We are a university robot football team in the small humanoid league, and our present players are worn out.
We need a small soccer humanoid robot that our students can keep running through a tournament.

1. Volume: four robots a year.
2. Twenty powered joints, as our gait software commands them: six in each leg, three in each arm, two in the neck.
3. Standing height no more than 650 mm and mass no more than 5.5 kg. One person must be able to pick it off the field with one hand.
4. It plays indoors on artificial turf with a pile of about 30 mm. It must walk, kick a ball, fall in any direction and get up unaided, many times a match.
5. It finds the ball by camera, and must see from its own toes to the horizon.
6. Our balance software needs the vertical load under each foot, and where it acts, fore-and-aft and sideways.
7. It carries our fanless computer: 108 x 83 x 24 mm, 250 g, 10 W at 10 to 15 V, with USB and supply sockets on one long side. The computer must not restart when the joints draw hard.
8. Our chargers serve 11.1 V lithium packs with XT60 plugs. Expect a mean draw of 60 W in play; one charge must last 0.4 hours.
9. One switch must stop every joint while the computer keeps running. Pack and fuses must be changed without tools.
10. A failed joint drive must be replaceable beside the pitch with hand keys and no soldering.
11. Cost aim: €9,000 a robot in bought parts, material and outside work.
12. The maker is a small sheet-metal and prototype workshop. It can't pay for moulds or press tools, and has one part-time machinist.

# The design

**What one leg has to carry**

At the mass limit the robot weighs 5.5 x 9.81 = 54 N, and in every step one leg carries it. With a 96 mm thigh, a 105 mm shin and the knee bent by 60 degrees, the knee stands 50 mm off the line from hip to ankle: 54 x 0.050 = 2.7 N m. The hips are 44 mm from the middle, so hip roll holds 54 x 0.044 = 2.4 N m. The rear cleats are 69 mm behind the ankle, so rocking onto the heel asks 3.7 N m of ankle pitch. Ankle roll, with cleats 33 mm out, needs 1.8 N m. A trunk whose weight hangs 60 mm ahead of the hip asks at most 3.2 N m of hip pitch.

**One servo at each joint, in two sizes**

Motors high in the body with belts to the knees would make lighter legs. They also bring pulleys, tensioners and bearings that must be made four sets at a time and adjusted beside the pitch. I put a bought servo at every joint, with its horn driving the next bracket directly.

The small servo stalls at 2.3 N m, so it can't hold the knee. The legs get twelve large ones: 5.5 N m at stall, 1.2 N m lasting, 58 rpm. Using them everywhere would simplify spares, but eight more add 8 x (126 - 72) g = 0.43 kg, and the dearer servo works against the cost aim. Arms and neck therefore get the small size, with 0.5 N m lasting.

The leg loads exceed the lasting torque. The robot can step, but it must not stand long on one bent leg. Walking loads each leg half the time, which heats the knee like a steady 2.7 x 0.71 = 1.9 N m and hip roll like 1.7 N m. A straighter-kneed gait and stronger hip roll servos have to be worked out before release.

**Hips and ankles whose axes cross**

Stacking roll and pitch servos sets their axes at least 26 mm apart, even head to head. Over hip and ankle that is 52 mm more leg before any bracket, and with cleats long enough for the turf only 42 mm are in hand under the height limit. Instead, the pitch servo stands in front and the roll servo behind it, so that their axes cross. A folded coupler joins the cases, and a saddle round the pitch servo carries the front idler. The same block serves hip and ankle.

Fifteen pitch and roll joints are held on both sides, by the horn and a ball-bearing idler. Each fork is 0.1 mm wider than its servo. Neck pan and shoulder pitch are overhung. Half the weight on each arm loads the shoulder horn with 27 x 0.024 = 0.65 N m, where the catalogue allows about 30 x 0.010 = 0.3 N m, so it needs an outer bearing before release.

The hip yoke is 2.5 mm sheet, 36 mm wide at the rear, where the roll servo twists it. At stall the shear there is 3 x 5,500 / (36 x 2.5²) = 73 MPa, under the alloy's shear yield of 0.58 x 160 = 93 MPa. Bending from hip pitch comes on top and has to be worked out.

**Hip yaw, the wearing joint**

A bare horn would take the whole leg in bending. A needle thrust bearing, 30 mm bore and 47 mm outside, sits between yoke and pelvis and takes the weight. A turned cup centres it on the horn, and a shim removes its end play.

The body's weight acts 44 mm from the yaw axis and the ring presses at about 19 mm, so the servo shaft still pulls 54 x (44 - 19) / 19 = 71 N. Its catalogue allows about 20 N. That makes the yaw servos wearing parts, so the robot misses the need to last a whole tournament. Before release a slim crossed-roller bearing, clamped to both yoke and pelvis, must replace the needle bearing. It takes pull and tilting as well as weight, and leaves the servo only the turning. The model doesn't have it yet: its size for falls, and clamp rings that fit round the servo where yoke and pelvis are now 6.5 mm apart, have to be worked out. The farthest cleat is 76.5 mm from the yaw axis of a straight leg, so turning on the spot needs at most 54 x 0.0765 = 4.1 N m at a friction coefficient of 1; cleats caught in turf may ask more.

**Feet that feel the turf**

A flat sole would ride on the blades. Each foot has four acetal cleats, 11 mm high, each on the free end of a load cell under the 82 by 140 mm foot plate. The cells sit at the corners, so their shares show where the load acts in both directions. They are rated at 390 N and safe to 590 N; I estimate 250 to 460 N for a 20 mm drop on one cleat, still to be tested. The plate stands 11 + 6 + 2 = 19 mm up, so in a 30 mm pile the blades touch it and carry some load past the cells. On such turf the robot misses the need for true foot loads.

Cleats 30 mm high would lift the cells clear, and the robot would stand 608 mm tall. The model doesn't have them yet, because plain longer ones fail twice. A landing at 460 N with as much side load would ask 460 x 30 / 170 = 81 MPa of a 12 mm root, more than acetal bears, and twist the cell by 460 x 0.033 = 15 N m. They also strike the other foot when the right hip turns inward by 25 degrees from the drawn step, or rolls inward by 13. A stronger cleat and cell, and the room between the feet in the gait, have to be worked out before release.

**A trunk that lands on its edges**

The computer sets the trunk's width: 108 mm of case between side plates 118 mm apart. It hangs under the shoulder deck on four rubber buffers, beneath vents. The pack, 40 by 90 by 25 mm, lies between the yaw servos, which leave 47.8 mm.

In a fall backwards the printed rear cover lands on two rails. Behind them it bears on the edges of hip deck and pelvis plate, so the blow passes the pack by. A milled bar, 12 by 5 mm, joins both shoulders and the neck stand, so a side fall loads all three. Forwards, the camera's face stands 13 mm ahead of the chest and lands first; it still needs a bumper. The back plate's top is the handle, with 67 by 27 mm clear inside its rubber edging.

**Arms and head**

From shoulder axis to tip axis is 245 mm, so at full stretch a stalled shoulder presses 2.3 / 0.245 = 9.4 N, and both arms together a third of the weight. The getting-up motion must plant the forearms close under the shoulders. Holding an arm out takes about 0.35 N m for an estimated 0.3 kg. The head, estimated at 0.18 kg and 60 mm from its tilt axis, needs 0.1 N m.

The neck tilts from 20 degrees up to 90 down, with the lens 564 mm above the ground.

**Sheet, bar and powder**

With no moulds, most of the frame is laser-cut sheet. Folded pieces are 5052-H32, 1.5 to 2.5 mm thick, because it takes an inside radius of one thickness; 6061-T6 would crack there, so it stays flat or is machined. Milling is kept for four kinds of bar and brace, to spare the machinist. Housings, tray, cradle, guide and rear cover are printed in nylon powder. Cleats and arm tips are turned acetal.

**Supply, stop and leads**

At 60 W for 0.4 hours the robot uses 24 Wh. The three-cell pack of 2.6 Ah, whose XT60 plug fits your chargers, holds 11.1 x 2.6 = 28.9 Wh.

A switch at the back of the shoulder deck opens the servo rail alone. The computer is on a separate fused rail, behind a converter that holds 12 V while the pack gives 5 V or more. A direct feed would fail: I estimate that the pack sags to 8.6 V with all joints stalled, and the computer needs 10 V.

Each leg has one loom, with a tail to each servo, so a plug carries only that servo's current. The looms are tied to a guide in the pelvis, which keeps pulls off their plugs. Leads loop freely at shoulders, knees and ankles.

**Building and repair**

The pelvis comes first, with guide, tray and yaw servos. Side plates, power board and the deck with its computer follow, then the yaw bearings and yokes. Each leg is built downward on the bench and hung in its yoke; arms and head follow, and the trunk is closed last. Pitch and knee servos are plugged in before their brackets close. Two thumb screws release the rear cover, with pack and fuses behind it. The fuses are mini blade fuses in sockets at the power board's rear edge, and fingers pull them out.

**Against the brief**

- Volume: met; nothing needs a mould or press tool, and milling and turning are confined to 21 small pieces a robot, 84 a year.
- Twenty joints: met.
- Height: met, 589 mm to the top of the head, or 608 mm on longer cleats.
- Mass: to be weighed. A piece-by-piece estimate gives 4.75 kg, which is 0.75 kg inside the limit.
- One-hand lift: met; 54 N at most, on three fingers of about 20 mm in the 67 mm opening.
- Running through a tournament: missed at hip yaw, where the servos wear until the crossed-roller bearing is worked out, and at the overhung shoulders until they have outer bearings.
- Walking, kicking, falls and getting up: steady walking is missed on servo heat until the straighter-kneed gait and stronger hip roll servos are worked out, and forward falls until the camera's face has a bumper; the rest is to be tested. Hip and ankle blocks stop the knee at 85 to 125 degrees, short of its own 135.
- View from toes to horizon: met; tilted fully down, the lens is 12 mm ahead of a straight leg's toes, and it also tilts above level.
- Foot load and where it acts: missed on 30 mm turf. The four cells read both, but the plate is 19 mm above the cleat tips, so the blades touch it and carry some load past the cells. Longer cleats have to be worked out, and then tested on turf.
- Computer: its size fits and its supply holds through the estimated sag; to be tested with all joints stalled.
- Running time: 0.4 hours on estimated draw; to be tested.
- Stop switch: met. There are no brakes, so the robot sinks down.
- Pack and fuses without tools: met. Both are behind the rear cover with its two thumb screws, and the blade fuses pull out by hand.
- Drive change with keys and no soldering: every servo is screwed and plugged in; the time is to be tested. The yaw servos, which wear most, are the slowest to reach, because the hip deck must come off them.
- Cost: not costed; prices have to be set against the €9,000 before release. The two servo sizes, direct drive and sheet frame serve it; the stronger hip roll servos and the new bearings at hips and shoulders add to it.

design.py (build123d, millimetres) builds the pieces and their assembly, and ends with product, the parts list, where each made piece names the folder of its shop programs. Its other words: bodies: what moves as one, the first standing still; joins: how the copies of a body hold; joints: a tree, each at 0 in the pose drawn; cables: drawn only; order: each copy with the way it comes from, and how far; show: about six seconds of the product at work; yearly: how many are made in a year; spec: the ratings, loads, sizes and flows of such a product; drives: what moves each axis; balances: it walks, flies, swims or balances. Part 1 of 3:

FILE: design.py
import math
from collections import defaultdict
from contextlib import contextmanager
from types import SimpleNamespace

from build123d import *


# ---------------------------------------------------------------- axes
# Places are given for the upright robot, from the middle between the hips: x to its left, y to its back, z up.
HIP_X, THIGH, SHIN = 44, 96, 105  # with the thigh 30 back, the hip block passes 2 over the knee servo's lead
SHOULDER_X, SHOULDER_Y, SHOULDER_Z = 89, 6, 189
UPPER_ARM, FOREARM = 112, 133
PAN_Y, TILT_AHEAD, TILT_Z = -2, 12, 248

RANGE = {"hip yaw": (-45, 45), "hip roll": (-20, 50), "hip pitch": (-30, 110), "knee": (0, 135), "ankle pitch": (-70, 70), "ankle roll": (-35, 35),
         "shoulder pitch": (-150, 150), "shoulder roll": (0, 100), "elbow": (0, 150), "neck pan": (-120, 120), "neck tilt": (-20, 90)}
# Each range is what the joint's own two links allow. Other links meet sooner, and the controller keeps them apart: hip and ankle blocks
# stop the knee at 85 to 125, as hip and ankle are bent; a knee bent by 50 stops the ankle at -20; chest and guard stop a hanging arm at 11
POSE = {"left hip yaw": 5, "left hip roll": -7, "left hip pitch": 39, "left knee": 50, "left ankle pitch": 25, "left ankle roll": 6,
        "right hip yaw": -3, "right hip roll": 18, "right hip pitch": 45, "right knee": 62, "right ankle pitch": 31, "right ankle roll": -16,
        "left shoulder pitch": -19, "left shoulder roll": 12, "left elbow": 23,
        "right shoulder pitch": -19, "right shoulder roll": 22, "right elbow": 14, "neck pan": 2, "neck tilt": 3}

# ---------------------------------------------------------------- stock and holes
THIN, SHEET, STOUT, PLATE, SLAB, BRACE = 1.5, 2, 2.5, 3, 4, 5  # every bend has an inside radius of one thickness
PLAY = 0.05  # between a fork or saddle and each face that it spans; its legs spring by the scatter of the bends
PLUG_GRIP = 0.04  # by which a plug is wider than its socket
CLEAR = {2: 2.2, 2.5: 2.7, 3: 3.4, 4: 4.5}  # clearance holes by thread
PITCH = {2: 0.4, 2.5: 0.45, 3: 0.5, 4: 0.7, 6: 1}
CLINCH_HOLE, INSERT_LONG = 4.2, 4
ROOM = 0.4  # round the horn and the raised covers of a servo
PRINT_PLAY = 0.3  # between a printed piece and the plates that it lies between
FOAM = 2  # team markers, forearm wraps and the battery's pad
MARGIN = 4  # from a bolt to the end of its plate, and from a bend to the taper of its leg
LEAD_IN = 0.5  # chamfer where a saddle or brace slides over a servo

# ---------------------------------------------------------------- servos
# Dynamixel MX-64 and MX-28 faces. Own frame: z is the output axis, horn up; x runs from the axis to the tail. m is the thread of horn and idler.
LARGE = SimpleNamespace(name="Leg", half=20.1, head=13, tail=48.1, corner=5, flange=17, cover=20.5, face=23.5, horn=28, circle=22, eye=10, m=2.5,
                        row=17.3, stations=(8, 30), end=45.3, end_row=11, cover_end=42, back=(17, 38, 22), socket=28, hub=10, saddle=23.2, ribs=5)
SMALL = SimpleNamespace(name="Arm", half=17.8, head=12, tail=38.6, corner=5, flange=14.5, cover=17.75, face=20.5, horn=22, circle=16, eye=8, m=2,
                        row=15, stations=(6.3, 23.3), end=35.8, end_row=8.5, cover_end=32.5, back=(14, 30, 18), socket=21, hub=8, saddle=20.9, ribs=3)
CASE_M = 2.5  # the nuts in the case flanges of both sizes
HORN_BOLTS, HORN_GAP, EAR, IDLER_GRIP, IDLER_THREAD = 8, 0.5, 4, 4, 6
PLUG_WIDE, PLUG_LONG, PLUG_DEEP, PLUG_PROUD, PLUG_PITCH = 10, 8, 5, 0.2, 2.5  # three pins
NUT_POCKET, CASE_RIB_PITCH, CASE_SEAM, CASE_OVAL, SHAFT_SEAT = (6, 6, 4), 3, 0.4, (13, 7), 6

# ---------------------------------------------------------------- legs
SADDLE_FROM, SADDLE_TO, SADDLE_EAR, SADDLE_NOTCH = -13, 21, 34, (4, 6)
COUPLER_Y, COUPLER_FROM, COUPLER_TO, COUPLER_EAR = 26, -6, 51, 7.5
COUPLER_TIE, COUPLER_TONGUE = 18, 10  # the loom is tied to a tongue so wide, near both axes of the block
ROLL_Y = COUPLER_Y + THIN + LARGE.flange  # middle of the roll servo, behind the pitch servo
BLOCK_FRONT = -(LARGE.saddle + THIN + LARGE.face - LARGE.flange) - PLAY
BLOCK_BACK = ROLL_Y + LARGE.face + PLAY
YOKE_RISE, YOKE_SEAT, YOKE_REAR = 32, 48, 36
# AXK 3047 between a thin AS washer on the yoke and a thick LS washer, which bridges the window of the pelvis
THRUST_BORE, THRUST_D, THRUST_WASHER, THRUST_CAGE, THRUST_SEAT = 30, 47, 1, 2, 3
SHIM = 0.5  # backs the whole thin washer; its sheet is picked from 0.3 to 0.8 so that the bearing has no end play
THRUST_HIGH = SHIM + THRUST_WASHER + THRUST_CAGE + THRUST_SEAT
CUP_D, CUP_BORE = THRUST_BORE - 2 * PLAY, LARGE.horn + 2 * PLAY  # the yaw spacer centres the bearing on the horn
CUP_FLOOR, CUP_HIGH = SLAB + THRUST_HIGH - (LARGE.face - LARGE.flange), 5.5
THIGH_BRACE_FROM, THIGH_BRACE_TO, THIGH_BOLTS = -14, 11, (-10.5, -4.5, 1.5, 7.5)
THIGH_BRACE_UP, THIGH_BRACE_TIE = 27, 3.8  # its middle over the knee axis, and from its front to the hole of the loom's tie
THIGH_BRACE_DROP = THIGH - THIGH_BRACE_UP
CHEEK_ROOT, CHEEK_SLOPE_FROM, CHEEK_SLOPE = 5.5, 16, 30  # the brace's cheeks fall away under the hip block as the thigh swings back
CALF_BACK, CALF_Z, CALF_R = 14, 54, 10
KNEE_RELIEF = (23, 78, 16)  # back, up and radius of the hollow that the thigh folds into
TIE_HOLE, TIE_SPAN, TIE_WIDE, TIE_THICK = 3, 8, 2.5, 1  # two holes for a cable tie
THIGH_TIE_DROP, SHIN_TIE_Z = 44, 66
TAPE_FROM, TAPE_TO, TAPE_THICK, TAPE_WIDTHS = -7, 23, 0.25, (5, 9, 15)  # holds a flat lead on a servo's side up to its plug; across its crown, its slopes and its feet
SHIN_MARKER, KNEE_MARKER, TOE_MARKER, BELLY_MARKER, TOE_GAP = (28, 79), (23, 26), (62, 20), (50, 37), 4

# ---------------------------------------------------------------- feet
FOOT_DROP, FOOT_WIDE, FOOT_LONG, FOOT_Y, FOOT_CORNER = 33, 82, 140, 8, 6
FOOT_WINDOWS = [(-12, 12, -12, 49), (-35, -18, -6, 22), (18, 35, -6, 22), (-37, -28, 53, 73), (28, 37, 53, 73)]
FOOT_TIE, FOOT_BUNDLE, BEAM_TIE = (23, 57.5), 4, (15, 8)  # the foot's leads are tied behind its board, where no shin plate reaches; the front beams' also under the plate
UPRIGHT_REACH, UPRIGHT_BOLT_X, UPRIGHT_BOLT_IN = 16, 9, 10
BEAM_LONG, BEAM_WIDE, BEAM_HIGH, BEAM_END, BEAM_PITCH = 47, 12, 6, 4, 7
BEAM_BOLTS = (BEAM_LONG - 2 * BEAM_END - BEAM_PITCH, BEAM_LONG - 2 * BEAM_END)  # from the cleat
BEAM_EYE, BEAM_EYES, BEAM_SLIT = 2, 8, 1  # flexure of a 40 kg cell, with 2 mm webs: rated 390 N, safe to 590 N; a 20 mm drop on one cleat gives 250 to 460 N
CLEAT_X, CLEAT_Y = 33, 61
CLEAT_D, CLEAT_TIP, CLEAT_HIGH, CLEAT_BAND, CLEAT_GRIP, CLEAT_BORE = 12, 9, 11, 3, 5, 6
SOLE = FOOT_DROP + PLATE + SHEET + BEAM_HIGH + CLEAT_HIGH
FOOT_BOARD, FOOT_BOARD_X, FOOT_BOARD_LIFT = (26, 84), 28, 3
FOOT_BOARD_BOLTS = [(0, -38), (0, 38)]
BOARD, BOARD_CORNER = 1.6, 2

# ---------------------------------------------------------------- torso
YAW_Z = YOKE_RISE + STOUT + CUP_FLOOR + LARGE.face  # middle of the hip yaw servos
PELVIS_Z, HIP_DECK_Z = YAW_Z - LARGE.flange - SLAB, YAW_Z + LARGE.flange
FLOOR_Z = HIP_DECK_Z + PLATE
FRONT, BACK, HIP_DECK_BACK = -26, 84, 82
PELVIS_HALF, PELVIS_BACK, PELVIS_CORNER, HIP_DECK_HALF, HIP_DECK_CORNER = 68, 52, 12, 65, 4
PELVIS_WINDOWS, WINDOW_CORNER = [(-13, 13, -22, -11), (-15, 15, 3, 35)], 4  # the loom guide lines the first
GUIDE_WALL, GUIDE_RIM, GUIDE_HALF, GUIDE_PROUD, GUIDE_EDGE = 2, 1.5, 18, 2, 1  # the leg looms are tied to its wall; their MR30 plugs pass its bore
GUIDE_FACE = PELVIS_WINDOWS[0][2] + PRINT_PLAY + GUIDE_WALL
LOOM_X, LOOM_TIES_Z = 4.5, {1: 22, -1: 12}  # each loom's tie, over the pelvis plate
HIP_DECK_WINDOWS = [(-15, 15, -22, 25), (-15, 15, 31, 70)]
GUARD_X, GUARD_BACK, GUARD_RIM, GUARD_WINDOWS_Y = 86, 70, 6, [(25, 44), (49, 64)]  # in a fall to the left the elbow lands here, short of switch, antenna and pack wires
YAW_EYE = 20  # over the back of each yaw servo
SHOULDER_REACH = 24  # from the pitch horn to the roll axis
SHOULDER_SERVO_X = SHOULDER_X - SHOULDER_REACH - SMALL.face
SIDE_X = SHOULDER_SERVO_X + SMALL.flange  # inside of the side plates
SIDE_TOP, SIDE_NECK, SIDE_CAP, SIDE_GUSSET = 152, 21, 15, 42
SIDE_FOOT, SIDE_FOOT_REACH, SIDE_FOOT_BOLTS = 12, 21, (8.5, 16.5)
SIDE_FEET_Y = (FRONT + 2 * SHEET + SIDE_FOOT / 2, HIP_DECK_BACK - 2 * SHEET - SIDE_FOOT / 2)
SIDE_WINDOW = (46, 68, 92, 114)  # for air
SHOULDER_BRACE_Z, SHOULDER_BRACE_WIDE, SHOULDER_BRACE_BOLTS = 176, 12, (-3, 3)  # joins both shoulders and the neck stand
GROMMET_Y, GROMMET_Z, GROMMET_HOLE, GROMMET_BORE, GROMMET_D, GROMMET_LIP = 9, 101, 25, 19, 31, 2  # round the leads to hip yaw and battery; the XT60 plug, 17.5 over its corners, passes
LIP_REACH, LIP_BOLT = 14, 9
CHEST_LIP, CHEST_BOLTS_Z = (89, SIDE_TOP), (95, 146)
BACK_LIP, BACK_BOLTS_Z = (114, SIDE_TOP), (120, 146)
CHEST_HALF, CHEST_Z, WING, WING_ANGLE, WING_CUT = 61, (82, 154), 30, 75, 9
DECK_Z, DECK_FRONT, DECK_BACK, DECK_SKIRT, DECK_BOLT_DROP, DECK_BOLTS_Y = 146, -16, 64, 14, 9, (-8, 22, 56)
DECK_VENTS = [(-8, 30, -14, 14), (-6, 34, -50, -32), (-6, 34, 32, 50)]  # the computer's warm air rises here
DECK_TAIL, DECK_NOTCH = 53, (7, 14)  # half the edge that the back plate bears on; a notch for each USB lead
BACK_NECK, BACK_FLARE, BACK_TOP, BACK_LIP_REACH = 45, 23, 205, 14
HANDLE_SLOT, BACK_VENT, BACK_TIE = (70, 30, 182), (76, 10, 136), (40, 160)
COVER_WALL, COVER_LAP, COVER_HOOD, COVER_FLARE, COVER_CORNER = 2.5, 6, 32, 14, 5  # the rear cover shuts in power board and pack, and takes a backward fall
COVER_RAIL, COVER_NOTCH = (5, 4), (62, 79)  # high and proud, its two rails; from which height and up to which y the hood is open for the pack's wires
COVER_BOLT, COVER_EAR, COVER_BOSS = (BACK - LIP_BOLT, 102), (88, 112), (9, 6.5)
COVER_VENT, COVER_VENT_PITCH, COVER_VENTS, COVER_VENT_Z = (2, 18), 6, 15, 101  # too narrow for the edge of a foot plate
THUMB_HEAD, THUMB_HIGH, THUMB_LONG, THUMB_KNURL = 12, 2.5, 6, 34  # low knurled screw M3, DIN 653
TRIM_WALL, TRIM_LIP = 1.5, 3  # edge trim round the handle's slot
MAIN_SWITCH_Y, MAIN_SWITCH_Z, SWITCH_HOLE = 38, 93, 6.2
SERVO_SWITCH = (-47, BACK - 5.5)  # upright on the deck, where the back plate guards it in a fall
SWITCH_CASE, SWITCH_BUSH, SWITCH_LUG, SWITCH_LUG_PITCH = (13.2, 7.9, 9.7), 9, 4.2, 4.7  # miniature toggle switch, M6 x 0.75
PC_SIZE, PC_Y, PC_RIB_PITCH = (108, 83, 24), 25.5, 6  # Fitlet, ribs up, hung below the deck's skirts
PC_DAMPER, PC_DAMPER_D, DAMPER_THREAD = 15, 15, 4  # rubber buffer with two M4 holes
CRADLE, CRADLE_BAR, CRADLE_DROP, CRADLE_LIP, CRADLE_FINGER = 3, 7, 6, (22, 3.5), (5, 2)  # the cradle holds the stock case by its outside; lips and fingers, wide and thick
PC_TIES_Y, PC_TIE, PC_TIE_LOCK, PC_EDGE = (-13, 13), (4.8, 1.3), (8, 7.9, 5.6), 2  # two ties draw the case up into it
PC_Z = DECK_Z - PC_DAMPER - CRADLE - PC_SIZE[2] / 2
PC_BOLTS = [(x, PC_Y + y) for x in (-24, 24) for y in (-30, 30)]
PC_PORTS_X = {"bus": -20, "camera": 38, "supply": -35}
USB_SHELL, JACK_D, JACK_LONG = (12, 4.5, 9), 5.5, 9  # USB-A; 5.5 x 2.1 barrel
ANGLE_DEEP, ANGLE_LONG, USB_WIDE, JACK_WIDE = 10, 12, 16, 9  # the grips of their angled plugs lie inside the back plate
ANTENNA_Y, ANTENNA_Z, ANTENNA_D, ANTENNA_LONG = 30, 122, 10, 22
PC_SWAY = 6  # fore and aft on its dampers, landing at 2.5 m/s; case, plugs and antenna have this room
PC_BUMPER, PC_BUMPERS = (10, 3), [(PC_Y + y, 120) for y in (-32, 32)]  # sideways, rubber on the side plates stops the case
SMA_D, SMA_PITCH, SMA_LONG = 6.35, 0.706, 4.5  # RP-SMA, 1/4-36
BATTERY_SIZE, BATTERY_Y = (40, 90, 25), 33  # three cells, in the pelvis between the yaw servos, away from the computer's heat
TRAY_LIFT, TRAY_WALL, TRAY_HIGH, TRAY_PLAY, TRAY_FOOT = 1.5, 2, 12, 1, 10
TRAY_GRIP, TRAY_FLARE = 22, (4, 10)  # the pack's rear end stands free for finger and thumb; the walls open so wide over such a length
TRAY_BOLTS = [(x, y) for x in (-16, 16) for y in (-4, 42)]
STRAP_WIDE, STRAP_THICK = 20, 1
BATTERY_STOP = BACK + SHEET - BATTERY_Y - BATTERY_SIZE[1] / 2  # foam between the pack's end and the rear cover
XT60_X, XT60_Y, XT60_EAR = 69.5, 9, 32
XT60_BODY, XT60_BOLTS, XT60_DROP, XT60_NOSE, XT60_GRIP, XT60_HOOD = (8, 15.6), 22, 11, 7, 9, 6  # XT60 panel socket and plug
INLET_BACK, INLET_REACH, INLET_PIN = 2, 16.4, 2.5  # XT60PW angled board socket, from its pins
POWER_BOARD, POWER_BOARD_Y, POWER_BOARD_LIFT = (92, 82), 41, 5  # outlets at its front edge, mini blade fuses in sockets at its rear edge, behind the rear cover
POWER_BOARD_BOLTS = [(-21.5, -25), (21.5, -25), (-38, 15), (42.5, 12)]
CONVERTER, CONVERTER_Y, CONVERTER_PINS, CONVERTER_LIFT = (43, 21, 10), -6.5, 38.1, 2.5  # the computer's supply, on two pin strips of the power board
STRIP_PITCH, CONVERTER_IN, CONVERTER_OUT = 2.54, 5, 4  # the inlet's fifth pin, its enable, finds no hole if the module is turned round
CONVERTER_STRIPS = {CONVERTER_IN: (CONVERTER_PINS / 2, (CONVERTER_OUT - CONVERTER_IN) * STRIP_PITCH / 2), CONVERTER_OUT: (-CONVERTER_PINS / 2, 0)}
BUS_BOARD, BUS_BOARD_Y, BUS_BOARD_LIFT = (84, 32), 54, 6
BUS_BOARD_BOLTS = [(x, y) for x in (-38, 38) for y in (-12, 12)]
# Where the leads meet the boards: x and y on the board and the lead's height; a side-entry socket adds how far along y its plug ends
POWER_SOCKETS = {"battery": (31, 26, XT60_BODY[0] / 2, -INLET_REACH - XT60_GRIP), "left leg": (8.6, -24, 2.6, -21), "right leg": (-8.6, -24, 2.6, -21), "left arm": (38.8, -31, 4.5, -19), "right arm": (-38.8, -31, 4.5, -19),
                 "neck": (-24.8, -31, 4.5, -19), "link": (24.6, -35, 2.5, -9), "main switch": (41, -12, 3.5, -11), "computer": (-39, -11, 2.5, 15), "servo switch": (-41.5, 37, 8, 0)}
BUS_SOCKETS = {"link": (37, 0, 5), "computer": (-42, 0, 1.5)}
FOOT_SOCKETS = {"bus": (9, 0, 5), "beams": [(9, y, 5) for y in (-28, -15, 15, 28)]}
XT60_PITCH, INLET_HOLE = 7.2, 2.7
OUTLET_PEG, OUTLET_PEG_Y = 3, 2.9  # the Micro-Fit socket of the computer's lead snaps into this hole
RISER_Y = -24  # the leads rise between chest plate and computer
TRUNK, LEAD, FLAT_LEAD = 4.5, 3.5, 1.6  # across: a leg's loom down to the hip, and the other bus leads; thick, where three wires lie side by side
HEAVY, LIGHT, SUPPLY_LEAD, CAMERA_LEAD = 3.4, 1.6, 3, 4  # across: pack wires, signal wires, the computer's leads

# ---------------------------------------------------------------- neck and head
NECK_RISE = 27  # from the pan horn to the tilt axis
PAN_Z = TILT_Z - NECK_RISE - SMALL.face
STAND_WIDE, STAND_FROM, STAND_TO, STAND_FOOT, STAND_BOLT, STAND_BOLT_X = 37, -10, 36, 12, 7.8, 10
STAND_HIGH = PAN_Z - SMALL.flange - DECK_Z - SHEET
SHOULDER_BRACE_Y = PAN_Y + STAND_TO - BRACE / 2
HEAD, HEAD_CORNER, HEAD_DEEP, HEAD_WALL, HEAD_AHEAD, LENS_RISE, LID = 50, 4, 35, 2.5, 27, 60, 6
HEAD_BOLTS, HEAD_BOLT_SEAT, HEAD_POST, HEAD_FACE = 40, 14, 8, 9
HOOD_D, HOOD_FLOOR, HOOD_DEEP, LENS_D, LENS_Y = 29, 24, 6, 14, 4
FACE_HOLE, FACE_HOLE_DEEP, FACE_HOLES = 2.5, 4, 3  # blind holes round the lens
HEAD_SEAM_Y, HEAD_SEAM, HEAD_BOSS, HEAD_SCREW_SEAT = 25, 0.6, 7, 4.4
FOCUS_Y, FOCUS_SCREW, FOCUS_SINK = 10, 16, 3  # the screw in the roof locks the lens at its focus
FLANK_SCREW, FLANK_SINK = (19, -10), 2  # the screw in the left flank blanks a thread for a guard or target
CAMERA, CAMERA_Y, CAMERA_BOLTS, CAMERA_POST = 24, 20, 20, 6.6
CAMERA_SOCKET, CAMERA_SOCKET_Z, LID_SLOT = (8, 4, 5), -6, (10, 6)  # the camera's lead and its plug pass through the lid
LID_LEDGE, LEDGE_Z = 7, CAMERA_SOCKET_Z - CAMERA_LEAD / 2  # the lead is tied to a ledge on the lid

# ---------------------------------------------------------------- arms
TAIL_SEAT, TAIL_HALF = 41.7, 18  # from a small servo's axis to the inside of its tail saddle, and half the saddle's width
TAIL_BOLTS = [(x, y) for x in (-4.5, 4.5) for y in (-7.5, 7.5)]
ARM_BRACE_DROP, ARM_BOLTS = TAIL_SEAT + THIN + BRACE / 2, (-7, 7)
ELBOW_TIE_UP, ELBOW_TIE_BACK, ELBOW_TIE_D, ELBOW_TIE_EAR = 17, 16, 6, 4.5
FOREARM_WIDE, FOREARM_DEEP, FOREARM_FROM, FOREARM_TO, FOREARM_EDGE = 22, 10, 2, 120, 1.2
FOREARM_Y = SMALL.saddle + THIN + FOREARM_DEEP / 2
FOREARM_BOLTS = [(x, y) for x in (8, 22) for y in (-6, 6)]
FOREARM_SLOTS, FOREARM_SLOT = (47, 90), (39, 16)
SLEEVE_FROM, SLEEVE_TO, SLEEVE_SEAM = 42, 119, 0.6
TIP_D, TIP_LONG, TIP_AHEAD, TIP_EDGE = 20, 24, 13, 1
CLEVIS_WIDE, CLEVIS_BOLT = 10, 5
TAPPED, TIP_TAPPED, TAP_RUN = 6, 8, 1.5  # depths of blind threads in metal and in plastic, and of the core hole beyond
BREAK = 0.3  # chamfer on machined edges and at the mouths of threads

X, Y, Z = Vector(1, 0, 0), Vector(0, 1, 0), Vector(0, 0, 1)
UP, DOWN = (Align.CENTER, Align.CENTER, Align.MIN), (Align.CENTER, Align.CENTER, Align.MAX)
OVER = Rot(180, 0, 0)  # to the other face: from a servo's horn side to its idler side
SIDES = {"left": 1, "right": -1}


# ================================================================ shared features
def at(origin, x=None, z=Z):
    """A place with its own x and z along the given ways."""
    return Plane(origin=origin, x_dir=x, z_dir=z).location


def area(x0, x1, y0, y1, corner=0):
    """A rectangle between its limits."""
    with BuildSketch() as sketch:
        with Locations(((x0 + x1) / 2, (y0 + y1) / 2)):
            RectangleRounded(abs(x1 - x0), abs(y1 - y0), corner) if corner else Rectangle(abs(x1 - x0), abs(y1 - y0))
    return sketch.sketch


def tab(x0, x1, y0, y1, corner=2):
    """A rectangle whose two corners at y1 are rounded."""
    with BuildSketch() as sketch:
        add(area(x0, x1, y0, y1))
        fillet(sketch.vertices().group_by(Axis.Y)[-1 if y1 > y0 else 0], corner)
    return sketch.sketch


def belt(*circles):
    """The outline of a belt round circles (x, y, radius), listed anticlockwise."""
    corners = []
    for (xa, ya, ra), (xb, yb, rb) in zip(circles, circles[1:] + circles[:1]):
        out = math.atan2(yb - ya, xb - xa) - math.acos((ra - rb) / math.hypot(xb - xa, yb - ya))
        corners += [(x + r * math.cos(out), y + r * math.sin(out)) for x, y, r in ((xa, ya, ra), (xb, yb, rb))]
    with BuildSketch() as sketch:
        with BuildLine():
            for start, end, following in zip(corners[::2], corners[1::2], corners[2::2] + corners[:1]):
                run = Line(start, end)
                TangentArc(end, following, tangent=run % 1)
        make_face()
    return sketch.sketch


def holes(points, d):
    with BuildSketch() as sketch:
        with Locations(*points):
            Circle(d / 2)
    return sketch.sketch


def tie_holes(x, y):
    return holes([(x - TIE_SPAN / 2, y), (x + TIE_SPAN / 2, y)], TIE_HOLE)


def horn_bolts(size, every=1):
    turns = [math.radians((k + 0.5) * 360 / HORN_BOLTS) for k in range(0, HORN_BOLTS, every)]
    return [(size.circle / 2 * math.cos(turn), size.circle / 2 * math.sin(turn)) for turn in turns]


def horn_holes(size, x=0, y=0):
    """The bolt circle of a horn or idler, and the eye for its centre screw."""
    with BuildSketch() as sketch:
        with Locations((x, y)):
            Circle(size.eye / 2)
            with Locations(*horn_bolts(size)):
                Circle(CLEAR[size.m] / 2)
    return sketch.sketch


def side_bolts(size, rows=(-1, 1), first=0):
    return [(x, row * size.row) for x in size.stations[first:] for row in rows]


def end_bolts(size, rows=(-1, 1)):
    return [(size.end, row * size.end_row) for row in rows]


def front_window(size):
    """What a plate on the horn side leaves free: horn and gear cover."""
    with BuildSketch() as sketch:
        add(area(0, size.cover_end + ROOM, -size.horn / 2 - ROOM, size.horn / 2 + ROOM))
        fillet(sketch.vertices().group_by(Axis.X)[-1], 2)
        Circle(size.horn / 2 + ROOM)
    return sketch.sketch


def back_window(size):
    """What a plate on the idler side leaves free: the wire cover."""
    start, end, wide = size.back
    return area(start - ROOM, end + ROOM, -wide / 2 - ROOM, wide / 2 + ROOM, 2)


def flange(edge, x0, x1, t, leg, angle=90):
    """A bend from x0 to x1 with its leg. edge: on the inside face where the bend begins, y outward.
    The leg's outline begins at y = t, so that y is the height over the inside face."""
    with BuildPart() as bend:
        with BuildSketch(Plane.XZ):
            add(area(x0, x1, -t, 0))
        revolve(axis=Axis((0, 0, t), X), revolution_arc=angle)
        with BuildSketch(Plane(Pos(0, 0, t) * Rot(angle, 0, 0) * Pos(0, -t, -t))):
            add(leg)
        extrude(amount=-t)
    return bend.part.moved(edge)


def channel(inside, t, x0, x1, leg, base_holes, more=None):
    """A U along x: the inside of its base lies on z = 0, and its legs rise at y = +-inside / 2."""
    flat = inside / 2 - t
    with BuildPart() as part:
        add(flange(Pos(0, flat, 0), x0, x1, t, leg))
        mirror(about=Plane.XZ)
        with BuildSketch():
            add(area(x0, x1, -flat, flat))
            if more:
                add(more)
            add(base_holes, mode=Mode.SUBTRACT)
        extrude(amount=-t)
    return part.part


def fork_leg(size, t, rise, ahead=0, root=None):
    """A fork's leg, round about the horn that it holds; root: its width at the bend, if that is more than the horn's."""
    half, straight = (root or size.horn) / 2, t + MARGIN
    with BuildSketch() as leg:
        add(belt((0, straight, half), (ahead, rise, size.horn / 2)))
        add(area(-2 * half, 2 * half, -half, straight), mode=Mode.SUBTRACT)
        add(area(-half, half, t, straight))
        add(horn_holes(size, ahead, rise), mode=Mode.SUBTRACT)
    return leg.sketch


def span(size):
    return 2 * (size.face + PLAY)


def grip(size):
    return 2 * (size.flange + PLAY)


def blind_thread(deep=TAPPED, m=2.5):
    """What a blind tapped hole takes away below z = 0."""
    with BuildPart() as hole:
        Cylinder(m / 2, deep, align=DOWN)
        Cylinder((m - PITCH[m]) / 2, deep + TAP_RUN, align=DOWN)
        Cone(m / 2, m / 2 + BREAK, BREAK, align=DOWN)
    return hole.part


def through_thread(high, m=2.5):
    """What a tapped hole takes away from a bar so high, about z = 0."""
    with BuildPart() as hole:
        Cylinder(m / 2, high)
        with Locations((0, 0, high / 2), Pos(0, 0, -high / 2) * OVER):
            Cone(m / 2, m / 2 + BREAK, BREAK, align=DOWN)
    return hole.part


def flat_piece(outline, t):
    with BuildPart() as piece:
        extrude(outline, amount=t, dir=Z)
    return piece.part


# ================================================================ leg pieces
def make_hip_yoke():
    """A U with the inside of its base on z = 0; it is wider at the rear, where the roll servo twists it."""
    yaw, flat, r = -(BLOCK_FRONT + BLOCK_BACK) / 2, (BLOCK_BACK - BLOCK_FRONT) / 2 - STOUT, LARGE.horn / 2
    with BuildPart() as yoke:
        with BuildSketch():
            add(area(-r, r, -flat, yaw))
            add(area(-YOKE_REAR / 2, YOKE_REAR / 2, yaw, flat))
            add(holes([(0, yaw)], YOKE_SEAT))
            add(horn_holes(LARGE, 0, yaw), mode=Mode.SUBTRACT)
        extrude(amount=-STOUT)
        add(flange(at((0, -flat, 0), -X), -r, r, STOUT, fork_leg(LARGE, STOUT, YOKE_RISE)))
        add(flange(Pos(0, flat, 0), -YOKE_REAR / 2, YOKE_REAR / 2, STOUT, fork_leg(LARGE, STOUT, YOKE_RISE, root=YOKE_REAR)))
    return yoke.part


def make_yaw_spacer():
    """A cup over the yaw horn; its floor lies on z = 0."""
    with BuildPart() as cup:
        Cylinder(CUP_D / 2, CUP_HIGH, align=UP)
        chamfer(cup.edges().group_by(Axis.Z)[-1], BREAK)
        with Locations((0, 0, CUP_HIGH)):
            CounterBoreHole(LARGE.eye / 2, CUP_BORE / 2, CUP_HIGH - CUP_FLOOR)
            with Locations(*horn_bolts(LARGE)):
                Hole(CLEAR[2.5] / 2)
    return cup.part


def make_yaw_shim():
    with BuildSketch() as outline:
        Circle(THRUST_D / 2)
        Circle(THRUST_BORE / 2 + PLAY, mode=Mode.SUBTRACT)
    return flat_piece(outline.sketch, SHIM)


def make_leg_saddle():
    """Grips the front of a pitch servo, and carries the roll idler."""
    rail, bolt = LARGE.saddle - LARGE.horn / 2 - ROOM, LARGE.saddle - LARGE.row
    with BuildSketch() as leg:
        add(area(SADDLE_FROM, SADDLE_TO, THIN, rail))
        add(area(SADDLE_TO, SADDLE_EAR, 2 * THIN, rail))
        fillet(leg.vertices().group_by(Axis.X)[-1], 2)
        add(holes([(x, bolt) for x in LARGE.stations], CLEAR[2.5]), mode=Mode.SUBTRACT)
    with BuildSketch() as base_holes:
        Circle(CLINCH_HOLE / 2)
        with Locations((SADDLE_TO, 0)):
            SlotOverall(2 * SADDLE_NOTCH[1], SADDLE_NOTCH[0])
    return channel(grip(LARGE), THIN, SADDLE_FROM, SADDLE_TO, leg.sketch, base_holes.sketch)


def make_cross_coupler():
    """Joins the back of a roll servo to the rear flanges of a pitch servo, so that their axes cross."""
    with BuildSketch() as leg:
        add(area(COUPLER_FROM, COUPLER_TO, THIN, COUPLER_Y - LARGE.horn / 2 - ROOM))
        add(tab(LARGE.cover_end + ROOM, COUPLER_TO, THIN, COUPLER_Y - COUPLER_EAR))
        add(holes([(x, COUPLER_Y - y) for x, y in side_bolts(LARGE, (1,)) + end_bolts(LARGE, (1,))], CLEAR[2.5]), mode=Mode.SUBTRACT)
    with BuildSketch() as base_holes:
        Circle(CLEAR[3] / 2)
        add(holes(end_bolts(LARGE), CLEAR[2.5]))
        add(back_window(LARGE))
        add(tie_holes(-COUPLER_TIE, 0))
    tongue = area(-COUPLER_TIE - TIE_SPAN, 0, -COUPLER_TONGUE / 2, COUPLER_TONGUE / 2, 3)
    return channel(grip(LARGE), THIN, COUPLER_FROM, COUPLER_TO, leg.sketch, base_holes.sketch, tongue)


def make_thigh_plate():
    r = LARGE.horn / 2
    with BuildSketch() as outline:
        add(tab(-r, r, 0, -THIGH_BRACE_DROP - MARGIN, MARGIN))
        Circle(r)
        add(horn_holes(LARGE), mode=Mode.SUBTRACT)
        add(holes([(x, -THIGH_BRACE_DROP) for x in THIGH_BOLTS], CLEAR[2.5]), mode=Mode.SUBTRACT)
        add(tie_holes(-TIE_SPAN / 2, -THIGH_TIE_DROP), mode=Mode.SUBTRACT)
    return flat_piece(outline.sketch, SHEET)


def brace(x0, x1, long, face_bolts, end_bolts_x):
    """A cross bar along y between two side plates, tapped M2.5 through its face and into both ends."""
    with BuildPart() as bar:
        extrude(area(x0, x1, -long / 2, long / 2), amount=BRACE / 2, both=True)
        chamfer(bar.edges().filter_by(Plane.XY), BREAK)
        with Locations(*face_bolts):
            add(through_thread(BRACE), mode=Mode.SUBTRACT)
        with Locations(*[at((x, way * long / 2, 0), z=way * Y) for x in end_bolts_x for way in (-1, 1)]):
            add(blind_thread(), mode=Mode.SUBTRACT)
    return bar.part


CHEEK_IN, CHEEK_OUT = grip(LARGE) / 2, grip(LARGE) / 2 + PLATE
CHEEK_TO, CHEEK_FOOT = LARGE.stations[1] + MARGIN, LARGE.horn / 2 + ROOM - THIGH_BRACE_UP
CHEEK_BOLTS = [(x, LARGE.row - THIGH_BRACE_UP) for x in LARGE.stations]


def thigh_brace_plan():
    """The bar between the thigh plates and its two cheeks, from above."""
    end = span(LARGE) / 2
    with BuildSketch() as plan:
        add(area(THIGH_BRACE_FROM, CHEEK_TO, -end, end))
        add(area(THIGH_BRACE_TO, 2 * CHEEK_TO, -CHEEK_IN, CHEEK_IN, CHEEK_ROOT), mode=Mode.SUBTRACT)
        for way in (-1, 1):
            add(area(THIGH_BRACE_TO, 2 * CHEEK_TO, way * CHEEK_OUT, way * 2 * end, CHEEK_ROOT), mode=Mode.SUBTRACT)
    return plan.sketch


def make_thigh_brace():
    """A U milled from solid: its bar joins the thigh plates, and its cheeks hold the knee servo. x runs to the back, and the bar's middle lies on z = 0."""
    top, fall = BRACE / 2, (CHEEK_TO - CHEEK_SLOPE_FROM) * math.tan(math.radians(CHEEK_SLOPE))
    with BuildPart() as bar:
        with BuildSketch(Plane.XY.offset(top)):
            add(thigh_brace_plan())
        extrude(amount=CHEEK_FOOT - top)
        with BuildSketch(Plane.YZ):  # channel for the servo, and room for the screw heads under the shin plates
            add(area(-CHEEK_IN, CHEEK_IN, CHEEK_FOOT, -top))
            for way in (-1, 1):
                add(area(way * CHEEK_OUT, way * span(LARGE), CHEEK_FOOT, -top))
        extrude(amount=CHEEK_TO, both=True, mode=Mode.SUBTRACT)
        chamfer(bar.edges().filter_by(Axis.X).group_by(Axis.Z)[0].sort_by(Axis.Y)[1:3], LEAD_IN)
        with BuildSketch(Plane.XZ):
            Polygon((CHEEK_SLOPE_FROM, top), (CHEEK_TO, top - fall), (CHEEK_TO, top), align=None)
            add(holes(CHEEK_BOLTS, CLEAR[CASE_M]))
        extrude(amount=span(LARGE), both=True, mode=Mode.SUBTRACT)
        with Locations((THIGH_BRACE_FROM + THIGH_BRACE_TIE, 0)):
            Hole(TIE_HOLE / 2)
        with Locations(*[at((x, way * span(LARGE) / 2, 0), z=way * Y) for x in THIGH_BOLTS for way in (-1, 1)]):
            add(blind_thread(), mode=Mode.SUBTRACT)
    return bar.part


def make_shin_plate():
    r = LARGE.horn / 2
    with BuildSketch() as outline:
        add(belt((0, 0, r), (CALF_BACK, CALF_Z, CALF_R), (0, SHIN, r)))
        add(holes([KNEE_RELIEF[:2]], 2 * KNEE_RELIEF[2]), mode=Mode.SUBTRACT)
        fillet([v for v in outline.vertices() if abs(math.dist((v.X, v.Y), KNEE_RELIEF[:2]) - KNEE_RELIEF[2]) < 0.01], 3)
        add(horn_holes(LARGE), mode=Mode.SUBTRACT)
        add(horn_holes(LARGE, 0, SHIN), mode=Mode.SUBTRACT)
        add(tie_holes(0, SHIN_TIE_Z), mode=Mode.SUBTRACT)
    return flat_piece(outline.sketch, PLATE)


def make_ankle_upright():
    """An L: its foot lies on z = 0 and points to -y, its leg stands at y = 0 and beyond."""
    r = LARGE.horn / 2
    with BuildPart() as upright:
        with BuildSketch():
            add(tab(-r, r, -STOUT, -UPRIGHT_REACH, 3))
            add(holes([(x, -UPRIGHT_BOLT_IN) for x in (-UPRIGHT_BOLT_X, UPRIGHT_BOLT_X)], CLEAR[3]), mode=Mode.SUBTRACT)
        extrude(amount=STOUT)
        add(flange(Pos(0, -STOUT, STOUT), -r, r, STOUT, fork_leg(LARGE, STOUT, FOOT_DROP - STOUT)))
    return upright.part


UPRIGHT_BOLTS = [(x, y) for x in (-UPRIGHT_BOLT_X, UPRIGHT_BOLT_X) for y in (BLOCK_FRONT + UPRIGHT_BOLT_IN, BLOCK_BACK - UPRIGHT_BOLT_IN)]
FOOT_BOARD_TAPS = [(side * FOOT_BOARD_X, FOOT_Y + y) for side in (-1, 1) for _, y in FOOT_BOARD_BOLTS]
CORNERS = [(x, y) for x in (-1, 1) for y in (-1, 1)]
FOOT_TIE_HOLES = [(sx * FOOT_TIE[0], FOOT_TIE[1] + sy * TIE_SPAN / 2) for sx, sy in CORNERS]


def make_foot_plate():
    with BuildPart() as plate:
        with BuildSketch():
            add(area(-FOOT_WIDE / 2, FOOT_WIDE / 2, FOOT_Y - FOOT_LONG / 2, FOOT_Y + FOOT_LONG / 2, FOOT_CORNER))
            for window in FOOT_WINDOWS:
                add(area(*window, WINDOW_CORNER), mode=Mode.SUBTRACT)
        extrude(amount=-PLATE)
        with Locations(*FOOT_TIE_HOLES):
            Hole(TIE_HOLE / 2)
        with Locations(*[(sx * CLEAT_X, FOOT_Y + sy * (CLEAT_Y - bolt)) for sx, sy in CORNERS for bolt in BEAM_BOLTS]):
            Hole(CLEAR[3] / 2)
        with Locations(*UPRIGHT_BOLTS):
            Hole(1.5)
        with Locations(*FOOT_BOARD_TAPS):
            Hole(1.25)
    return plate.part


def make_beam_spacer():
    with BuildSketch() as outline:
        RectangleRounded(BEAM_PITCH + 2 * BEAM_END, BEAM_WIDE, 1)
        add(holes([(-BEAM_PITCH / 2, 0), (BEAM_PITCH / 2, 0)], CLEAR[3]), mode=Mode.SUBTRACT)
    return flat_piece(outline.sketch, SHEET)


def make_cleat():
    """Its seat lies on z = 0 and its tip points up."""
    with BuildPart() as cleat:
        with BuildSketch(Plane.XZ):
            Polygon((CLEAR[3] / 2, 0), (CLEAT_D / 2, 0), (CLEAT_D / 2, CLEAT_BAND), (CLEAT_TIP / 2, CLEAT_HIGH), (CLEAT_BORE / 2, CLEAT_HIGH),
                    (CLEAT_BORE / 2, CLEAT_GRIP), (CLEAR[3] / 2, CLEAT_GRIP), align=None)
        revolve(axis=Axis.Z)
    return cleat.part


def foam_patch(size):
    with BuildSketch() as outline:
        RectangleRounded(*size, 1)
    return flat_piece(outline.sketch, FOAM)


def make_shin_marker():
    return foam_patch(SHIN_MARKER)


def make_knee_marker():
    return foam_patch(KNEE_MARKER)


def make_toe_marker():
    return foam_patch(TOE_MARKER)


def make_belly_marker():
    return foam_patch(BELLY_MARKER)


# ================================================================ torso pieces
def yaw_places(points):
    """Points of a hip yaw servo, whose tail lies to the back, on both sides of the pelvis."""
    return [(side * HIP_X + across, along) for side in (-1, 1) for along, across in points]


PELVIS_BOLTS = side_bolts(LARGE, first=1) + end_bolts(LARGE)  # the front pair would lie under the thrust bearing
HIP_DECK_BOLTS = side_bolts(LARGE) + end_bolts(LARGE)
SIDE_FOOT_TAPS = [(side * (SIDE_X - bolt), y) for side in (-1, 1) for bolt in SIDE_FOOT_BOLTS for y in SIDE_FEET_Y]
POWER_BOARD_TAPS = [(x, POWER_BOARD_Y + y) for x, y in POWER_BOARD_BOLTS]
DECK_BOLTS, BACK_BOLTS = [(y, DECK_Z - DECK_BOLT_DROP) for y in DECK_BOLTS_Y], [(BACK - LIP_BOLT, z) for z in BACK_BOLTS_Z]
XT60_TAPS = [(XT60_X, XT60_Y + way * XT60_BOLTS / 2) for way in (-1, 1)]


def make_pelvis_plate():
    with BuildPart() as plate:
        with BuildSketch():
            add(area(-PELVIS_HALF, PELVIS_HALF, FRONT, PELVIS_BACK, PELVIS_CORNER))
            for window in PELVIS_WINDOWS:
                add(area(*window, WINDOW_CORNER), mode=Mode.SUBTRACT)
            with Locations((-HIP_X, 0), (HIP_X, 0)):
                add(front_window(LARGE), rotation=90, mode=Mode.SUBTRACT)
        extrude(amount=SLAB)
        with Locations(*yaw_places(PELVIS_BOLTS)):
            Hole(CLEAR[2.5] / 2)
        with Locations(*TRAY_BOLTS):
            Hole(1.5)
    return plate.part


def make_loom_guide():
    """It stands on the pelvis plate at z = 0, shut in under the hip deck. Its collar lines the pelvis window, and its wall the front edge of the deck's."""
    _, half, front, back = PELVIS_WINDOWS[0]
    half, front, back, corner = half - PRINT_PLAY, front + PRINT_PLAY, back - PRINT_PLAY, WINDOW_CORNER - PRINT_PLAY
    high, tongue = HIP_DECK_Z - PELVIS_Z - SLAB, HIP_DECK_WINDOWS[0][1] - WINDOW_CORNER
    with BuildPart() as guide:
        with BuildSketch():
            add(area(-half, half, front, back, corner))
            add(area(GUIDE_RIM - half, half - GUIDE_RIM, GUIDE_FACE, back - GUIDE_RIM, corner - GUIDE_RIM), mode=Mode.SUBTRACT)
        extrude(amount=-SLAB - GUIDE_PROUD)
        fillet(guide.faces().sort_by(Axis.Z)[0].inner_wires()[0].edges(), GUIDE_EDGE)
        with BuildSketch(Plane.XZ.offset(-front)):
            add(area(-GUIDE_HALF, GUIDE_HALF, 0, high - PRINT_PLAY))
            add(tab(-tongue, tongue, 0, high + PLATE + GUIDE_PROUD))
            for side, z in LOOM_TIES_Z.items():
                add(tie_holes(side * LOOM_X, z), mode=Mode.SUBTRACT)
        extrude(amount=-GUIDE_WALL)
    return guide.part


def make_hip_deck():
    wide, long = (size / 2 + 0.2 for size in XT60_BODY)
    with BuildPart() as deck:
        with BuildSketch():
            add(area(-HIP_DECK_HALF, HIP_DECK_HALF, FRONT, HIP_DECK_BACK, HIP_DECK_CORNER))
            add(area(0, XT60_X + wide + PLATE, XT60_Y - XT60_EAR / 2, XT60_Y + XT60_EAR / 2, HIP_DECK_CORNER))
            add(area(0, GUARD_X, XT60_Y + long, GUARD_BACK, GUARD_RIM))
            for front, back in GUARD_WINDOWS_Y:
                add(area(HIP_DECK_HALF, GUARD_X - GUARD_RIM, front, back, 4), mode=Mode.SUBTRACT)
            add(area(XT60_X - wide, XT60_X + XT60_EAR, XT60_Y - long, XT60_Y + long, 0.5), mode=Mode.SUBTRACT)  # open, so that the socket leaves with its wires and their plug
            for window in HIP_DECK_WINDOWS:
                add(area(*window, WINDOW_CORNER), mode=Mode.SUBTRACT)
            with Locations((-HIP_X, 0), (HIP_X, 0)):
                add(back_window(LARGE), rotation=90, mode=Mode.SUBTRACT)
                Circle(YAW_EYE / 2, mode=Mode.SUBTRACT)
        extrude(amount=PLATE)
        with Locations(*yaw_places(HIP_DECK_BOLTS)):
            Hole(CLEAR[2.5] / 2)
        with Locations(*SIDE_FOOT_TAPS):
            Hole(1.5)
        with Locations(*POWER_BOARD_TAPS, *XT60_TAPS):
            Hole(1.25)
    return deck.part


def side_plate():
    """x runs to the back and y up, as in the torso; the inside lies on z = 0, and lip and feet rise from it."""
    y0, z0, tower = FRONT + 2 * SHEET, FLOOR_Z + 2 * SHEET, SHOULDER_Y + SIDE_NECK
    with BuildPart() as side:
        with BuildSketch():
            Polygon((y0, z0), (SIDE_FEET_Y[1] + SIDE_FOOT / 2, z0), (BACK, BACK_LIP[0]), (BACK, SIDE_TOP), (tower + SIDE_GUSSET, SIDE_TOP),
                    (tower, SHOULDER_Z), (tower, SIDE_TOP), (y0, SIDE_TOP), align=None)
            add(tab(SHOULDER_Y - SIDE_NECK, tower, SIDE_TOP, SHOULDER_Z + SIDE_CAP, 14))
            add(area(*SIDE_WINDOW, 5), mode=Mode.SUBTRACT)
            add(holes([(GROMMET_Y, GROMMET_Z)], GROMMET_HOLE), mode=Mode.SUBTRACT)
            add(holes(DECK_BOLTS + BACK_BOLTS, CLEAR[3]), mode=Mode.SUBTRACT)
            add(holes([COVER_BOLT], CLEAR[3] + 2 * PRINT_PLAY), mode=Mode.SUBTRACT)
            add(holes([(SHOULDER_BRACE_Y, SHOULDER_BRACE_Z + z) for z in SHOULDER_BRACE_BOLTS], CLEAR[2.5]), mode=Mode.SUBTRACT)
            with Locations(Location((SHOULDER_Y, SHOULDER_Z), -90)):
                add(front_window(SMALL), mode=Mode.SUBTRACT)
                add(holes(side_bolts(SMALL) + end_bolts(SMALL), CLEAR[CASE_M]), mode=Mode.SUBTRACT)
        extrude(amount=-SHEET)
        with BuildSketch(mode=Mode.PRIVATE) as lip:
            add(tab(*CHEST_LIP, SHEET, LIP_REACH))
            add(holes([(z, LIP_BOLT) for z in CHEST_BOLTS_Z], CLINCH_HOLE), mode=Mode.SUBTRACT)
        add(flange(at((y0, 0, 0), Y), *CHEST_LIP, SHEET, lip.sketch))
        with BuildSketch(mode=Mode.PRIVATE) as foot:
            add(tab(-SIDE_FOOT / 2, SIDE_FOOT / 2, SHEET, SIDE_FOOT_REACH))
            add(holes([(0, bolt) for bolt in SIDE_FOOT_BOLTS], CLEAR[3]), mode=Mode.SUBTRACT)
        for y in SIDE_FEET_Y:
            add(flange(at((y, z0, 0), -X), -SIDE_FOOT / 2, SIDE_FOOT / 2, SHEET, foot.sketch))
    return side.part


def make_right_side_plate():
    return side_plate()


def make_left_side_plate():
    with BuildPart() as side:
        add(mirror(side_plate(), about=Plane.XY, mode=Mode.PRIVATE))
        with Locations((MAIN_SWITCH_Y, MAIN_SWITCH_Z)):
            Hole(SWITCH_HOLE / 2)
        with Locations((ANTENNA_Y, ANTENNA_Z)):
            Hole(ANTENNA_D / 2 + PC_SWAY)
    return side.part


STAND_TAPS = [(x, PAN_Y + y) for x in (-STAND_BOLT_X, STAND_BOLT_X) for y in (STAND_FROM - SHEET - STAND_BOLT, STAND_TO + SHEET + STAND_BOLT)]
BUS_BOARD_TAPS = [(x, BUS_BOARD_Y + y) for x, y in BUS_BOARD_BOLTS]
SHOULDER_BRACE_TAPS = [(0, -STAND_BOLT_X), (0, STAND_BOLT_X)]


def make_shoulder_brace():
    return brace(-SHOULDER_BRACE_WIDE / 2, SHOULDER_BRACE_WIDE / 2, 2 * SIDE_X, SHOULDER_BRACE_TAPS, SHOULDER_BRACE_BOLTS)

def make_shoulder_deck():
    """A U, lying upside down; x runs to the back."""
    turned = lambda points: [(y, x) for x, y in points]
    with BuildSketch() as skirt:
        add(tab(DECK_FRONT, DECK_BACK, SHEET, DECK_SKIRT))
        add(holes([(y, DECK_BOLT_DROP) for y in DECK_BOLTS_Y], CLINCH_HOLE), mode=Mode.SUBTRACT)
    with BuildSketch() as base_holes:
        add(holes(turned(STAND_TAPS + BUS_BOARD_TAPS), CLINCH_HOLE))
        add(holes(turned(PC_BOLTS), CLEAR[4]))
        add(holes(turned([SERVO_SWITCH]), SWITCH_HOLE))
        for vent in DECK_VENTS:
            add(area(*vent, 5))
        with Locations(*[(BACK, PC_PORTS_X[port]) for port in ("bus", "camera")]):
            SlotOverall(2 * DECK_NOTCH[1], DECK_NOTCH[0])
    with BuildSketch() as tongues:
        add(area(FRONT + ROOM, 0, -STAND_WIDE / 2, STAND_WIDE / 2, 2))
        add(area(DECK_BACK - MARGIN, BACK, -DECK_TAIL, DECK_TAIL, 2))
    return channel(2 * (SIDE_X - SHEET), SHEET, DECK_FRONT, DECK_BACK, skirt.sketch, base_holes.sketch, tongues.sketch)


def make_chest_plate():
    """x is the height in the torso; the inside lies on z = 0 and the wings rise from it."""
    low, top = CHEST_Z
    with BuildSketch() as wing:
        add(area(low, top, SHEET, SHEET + WING))
        chamfer(wing.vertices().group_by(Axis.Y)[-1].sort_by(Axis.X)[0], WING_CUT)
        fillet(wing.vertices().group_by(Axis.Y)[-1], 3)
    with BuildPart() as chest:
        add(flange(Pos(0, CHEST_HALF, 0), low, top, SHEET, wing.sketch, WING_ANGLE))
        mirror(about=Plane.XZ)
        with BuildSketch():
            add(area(low, top, -CHEST_HALF, CHEST_HALF))
            add(holes([(z, way * (SIDE_X - LIP_BOLT)) for z in CHEST_BOLTS_Z for way in (-1, 1)], CLEAR[3]), mode=Mode.SUBTRACT)
        extrude(amount=-SHEET)
    return chest.part


def make_back_plate():
    """y is the height in the torso; the inside lies on z = 0, and its lips go between the side plates. Its top is the handle."""
    low, top = BACK_LIP
    flat, neck = SIDE_X - 2 * SHEET, BACK_TOP - 2 * SHEET
    with BuildSketch() as lip:
        add(tab(low, top, SHEET, LIP_REACH))
        add(holes([(z, LIP_BOLT) for z in BACK_BOLTS_Z], CLINCH_HOLE), mode=Mode.SUBTRACT)
    with BuildPart() as back:
        add(flange(at((-flat, 0, 0), Y), low, top, SHEET, lip.sketch))
        mirror(about=Plane.YZ)
        with BuildSketch():
            Polygon((0, low), (flat, low), (flat, top), (BACK_NECK, top + BACK_FLARE), (BACK_NECK, neck), (0, neck), align=None)
            mirror(about=Plane.YZ)
            for wide, high, z in (HANDLE_SLOT, BACK_VENT):
                with Locations((0, z)):
                    SlotOverall(wide, high, mode=Mode.SUBTRACT)
            add(tie_holes(*BACK_TIE), mode=Mode.SUBTRACT)
        extrude(amount=-SHEET)
        add(flange(Pos(0, neck, 0), -BACK_NECK, BACK_NECK, SHEET, tab(-BACK_NECK, BACK_NECK, SHEET, BACK_LIP_REACH, 4)))
    return back.part


def make_rear_cover():
    """Its inside lies on y = 0, and z is the height in the torso. Behind its two rails, a rib bears on the hip deck's edge and the hood's floor on the pelvis plate's."""
    inside, half, ear = BACK + SHEET, SIDE_X + SHEET, SIDE_X - PLAY
    floor, (rail, proud), (boss, boss_long) = PELVIS_Z + (SLAB - COVER_WALL) / 2, COVER_RAIL, COVER_BOSS
    mouth, bolt = PELVIS_BACK + PRINT_PLAY - inside, (COVER_BOLT[0] - inside, COVER_BOLT[1])
    with BuildPart() as cover:
        with BuildSketch(Plane.XZ):
            Polygon((0, floor), (COVER_HOOD, floor), (COVER_HOOD, floor + rail), (COVER_HOOD + COVER_FLARE, HIP_DECK_Z - rail), (0, HIP_DECK_Z - rail), align=None)
            add(area(-half, half, HIP_DECK_Z - 2 * rail, BACK_LIP[0] + COVER_LAP, COVER_CORNER))
            mirror(about=Plane.YZ)
            with Locations((0, COVER_VENT_Z)), GridLocations(COVER_VENT_PITCH, 0, COVER_VENTS, 1):
                SlotOverall(COVER_VENT[1], COVER_VENT[0], rotation=90, mode=Mode.SUBTRACT)
        extrude(amount=-COVER_WALL)
        for reach, z in ((COVER_HOOD, floor), (half, HIP_DECK_Z + (PLATE - rail) / 2)):  # rails
            with BuildSketch(Plane.XY.offset(z)):
                add(tab(-reach, reach, 0, COVER_WALL + proud, proud))
            extrude(amount=rail)
        with BuildSketch(Plane.XY.offset(HIP_DECK_Z)):  # rib
            add(area(-half, half, HIP_DECK_BACK - inside, 0))
        extrude(amount=PLATE)
        with BuildSketch(Plane.XZ):  # hood
            add(area(-COVER_HOOD, COVER_HOOD, floor, HIP_DECK_Z - 2 * PRINT_PLAY))
            add(area(COVER_WALL - COVER_HOOD, COVER_HOOD - COVER_WALL, floor + COVER_WALL, HIP_DECK_Z), mode=Mode.SUBTRACT)
        extrude(amount=-mouth)
        with BuildSketch(Plane.YZ):
            add(area(2 * mouth, COVER_NOTCH[1] - inside, COVER_NOTCH[0], 2 * HIP_DECK_Z, WINDOW_CORNER))
        extrude(amount=half, mode=Mode.SUBTRACT)
        for side in (-1, 1):  # ears, which go between the side plates
            with BuildSketch(Plane.YZ.offset(side * ear)):
                add(area(bolt[0] - boss / 2 - COVER_WALL, 0, *COVER_EAR))
            extrude(amount=-side * COVER_WALL)
            chamfer(cover.edges().filter_by(Axis.Z).filter_by_position(Axis.X, side * ear - PLAY, side * ear + PLAY).sort_by(Axis.Y)[0], 2 * LEAD_IN)
            with Locations(at((side * ear, *bolt), Y, side * X)):
                Cylinder(boss / 2, boss_long, align=DOWN)
                Cylinder(2, INSERT_LONG + 1, align=DOWN, mode=Mode.SUBTRACT)
    return cover.part


def make_battery_stop():
    with BuildSketch() as outline:
        RectangleRounded(BATTERY_SIZE[0], BATTERY_SIZE[2], 1)
    return flat_piece(outline.sketch, BATTERY_STOP)


def make_computer_cradle():
    """It lies on the computer's ribs at z = 0. Lips and fingers take the case on all four sides, and the ties run over the ends of its two cross bars."""
    long, deep = PC_SIZE[0] / 2, PC_SIZE[1] / 2 + PRINT_PLAY
    (lip, lip_thick), (finger, finger_thick), seats = CRADLE_LIP, CRADLE_FINGER, [(x, y - PC_Y) for x, y in PC_BOLTS]
    (seat_x, seat_y), tie = max(seats), max(PC_TIES_Y)
    beside = tie + CRADLE_BAR / 2
    with BuildPart() as cradle:
        with BuildSketch():
            add(area(0, long, tie - PC_TIE[0] / 2 - ROOM, beside))
            add(area(seat_x - CRADLE_BAR / 2, seat_x + CRADLE_BAR / 2, 0, seat_y))
            add(area(0, seat_x, seat_y - CRADLE_BAR / 2, seat_y + CRADLE_BAR / 2))
            add(area(lip / 2 - CRADLE_BAR, lip / 2, tie, deep))
            add(holes([(seat_x, seat_y)], PC_DAMPER_D))
            add(area(seat_x, long + PRINT_PLAY, beside, beside + finger))
            mirror(about=Plane.YZ)
            mirror(about=Plane.XZ)
        extrude(amount=CRADLE)
        fillet(cradle.edges().filter_by(Axis.Y).group_by(Axis.Z)[-1].filter_by(lambda edge: abs(abs(edge.center().X) - long) < PLAY), PC_EDGE)
        with BuildSketch(Plane.XY.offset(CRADLE)):
            add(area(0, lip / 2, deep, deep + lip_thick))
            add(area(long + PRINT_PLAY, long + PRINT_PLAY + finger_thick, beside, beside + finger))
            mirror(about=Plane.YZ)
            mirror(about=Plane.XZ)
        extrude(amount=-CRADLE - CRADLE_DROP)
        chamfer(cradle.edges().group_by(Axis.Z)[0], LEAD_IN)
        with Locations(*[Pos(x, y) * OVER for x, y in seats]):
            CounterSinkHole(CLEAR[4] / 2, 4.48, counter_sink_angle=90)  # ISO 10642 M4
    return cradle.part


def make_battery_tray():
    """The battery's pad lies on z = 0. The battery slides out to +y; the strap runs round its ends and under the floor, between the feet."""
    inside, long = BATTERY_SIZE[0] / 2 + TRAY_PLAY, BATTERY_SIZE[1] / 2
    outside, mouth, (flare, ramp) = inside + TRAY_WALL, long - TRAY_GRIP, TRAY_FLARE
    feet = [(x, y - BATTERY_Y) for x, y in TRAY_BOLTS]
    with BuildPart() as tray:
        with BuildSketch():
            Polygon((0, -long - TRAY_WALL), (outside, -long - TRAY_WALL), (outside, mouth - ramp), (outside + flare, mouth), (inside, long), (0, long), align=None)
            mirror(about=Plane.YZ)
        extrude(amount=-TRAY_WALL)
        with BuildSketch():
            Polygon((0, -long - TRAY_WALL), (outside, -long - TRAY_WALL), (outside, mouth - ramp), (outside + flare, mouth),
                    (inside + flare, mouth), (inside, mouth - ramp), (inside, -long), (0, -long), align=None)
            mirror(about=Plane.YZ)
        extrude(amount=TRAY_HIGH)
        extrude(holes(feet, TRAY_FOOT), amount=-TRAY_WALL - TRAY_LIFT)
        with Locations(*feet):
            CounterSinkHole(CLEAR[3] / 2, 3.36, counter_sink_angle=90)  # ISO 10642 M3
        with Locations((0, -long - TRAY_WALL / 2, 0)):
            Box(STRAP_WIDE + 2, TRAY_WALL, 2 * TRAY_HIGH, mode=Mode.SUBTRACT)
    return tray.part


def make_battery_pad():
    return foam_patch(BATTERY_SIZE[:2])


def board(size, bolts):
    with BuildSketch() as outline:
        RectangleRounded(*size, BOARD_CORNER)
        add(holes(bolts, CLEAR[2.5]), mode=Mode.SUBTRACT)
    return flat_piece(outline.sketch, BOARD)


def make_power_board():
    x, y, *_ = POWER_SOCKETS["battery"]
    with BuildPart() as plate:
        add(board(POWER_BOARD, POWER_BOARD_BOLTS))
        with Locations(*[(x + way * XT60_PITCH / 2, y) for way in (-1, 1)]):
            Hole(INLET_HOLE / 2)
        with Locations(Vector(POWER_SOCKETS["computer"][:2]) + OUTLET_PEG_Y * Y):
            Hole(OUTLET_PEG / 2)
    return plate.part


def make_bus_board():
    return board(BUS_BOARD, BUS_BOARD_BOLTS)


def make_foot_board():
    return board(FOOT_BOARD, FOOT_BOARD_BOLTS)
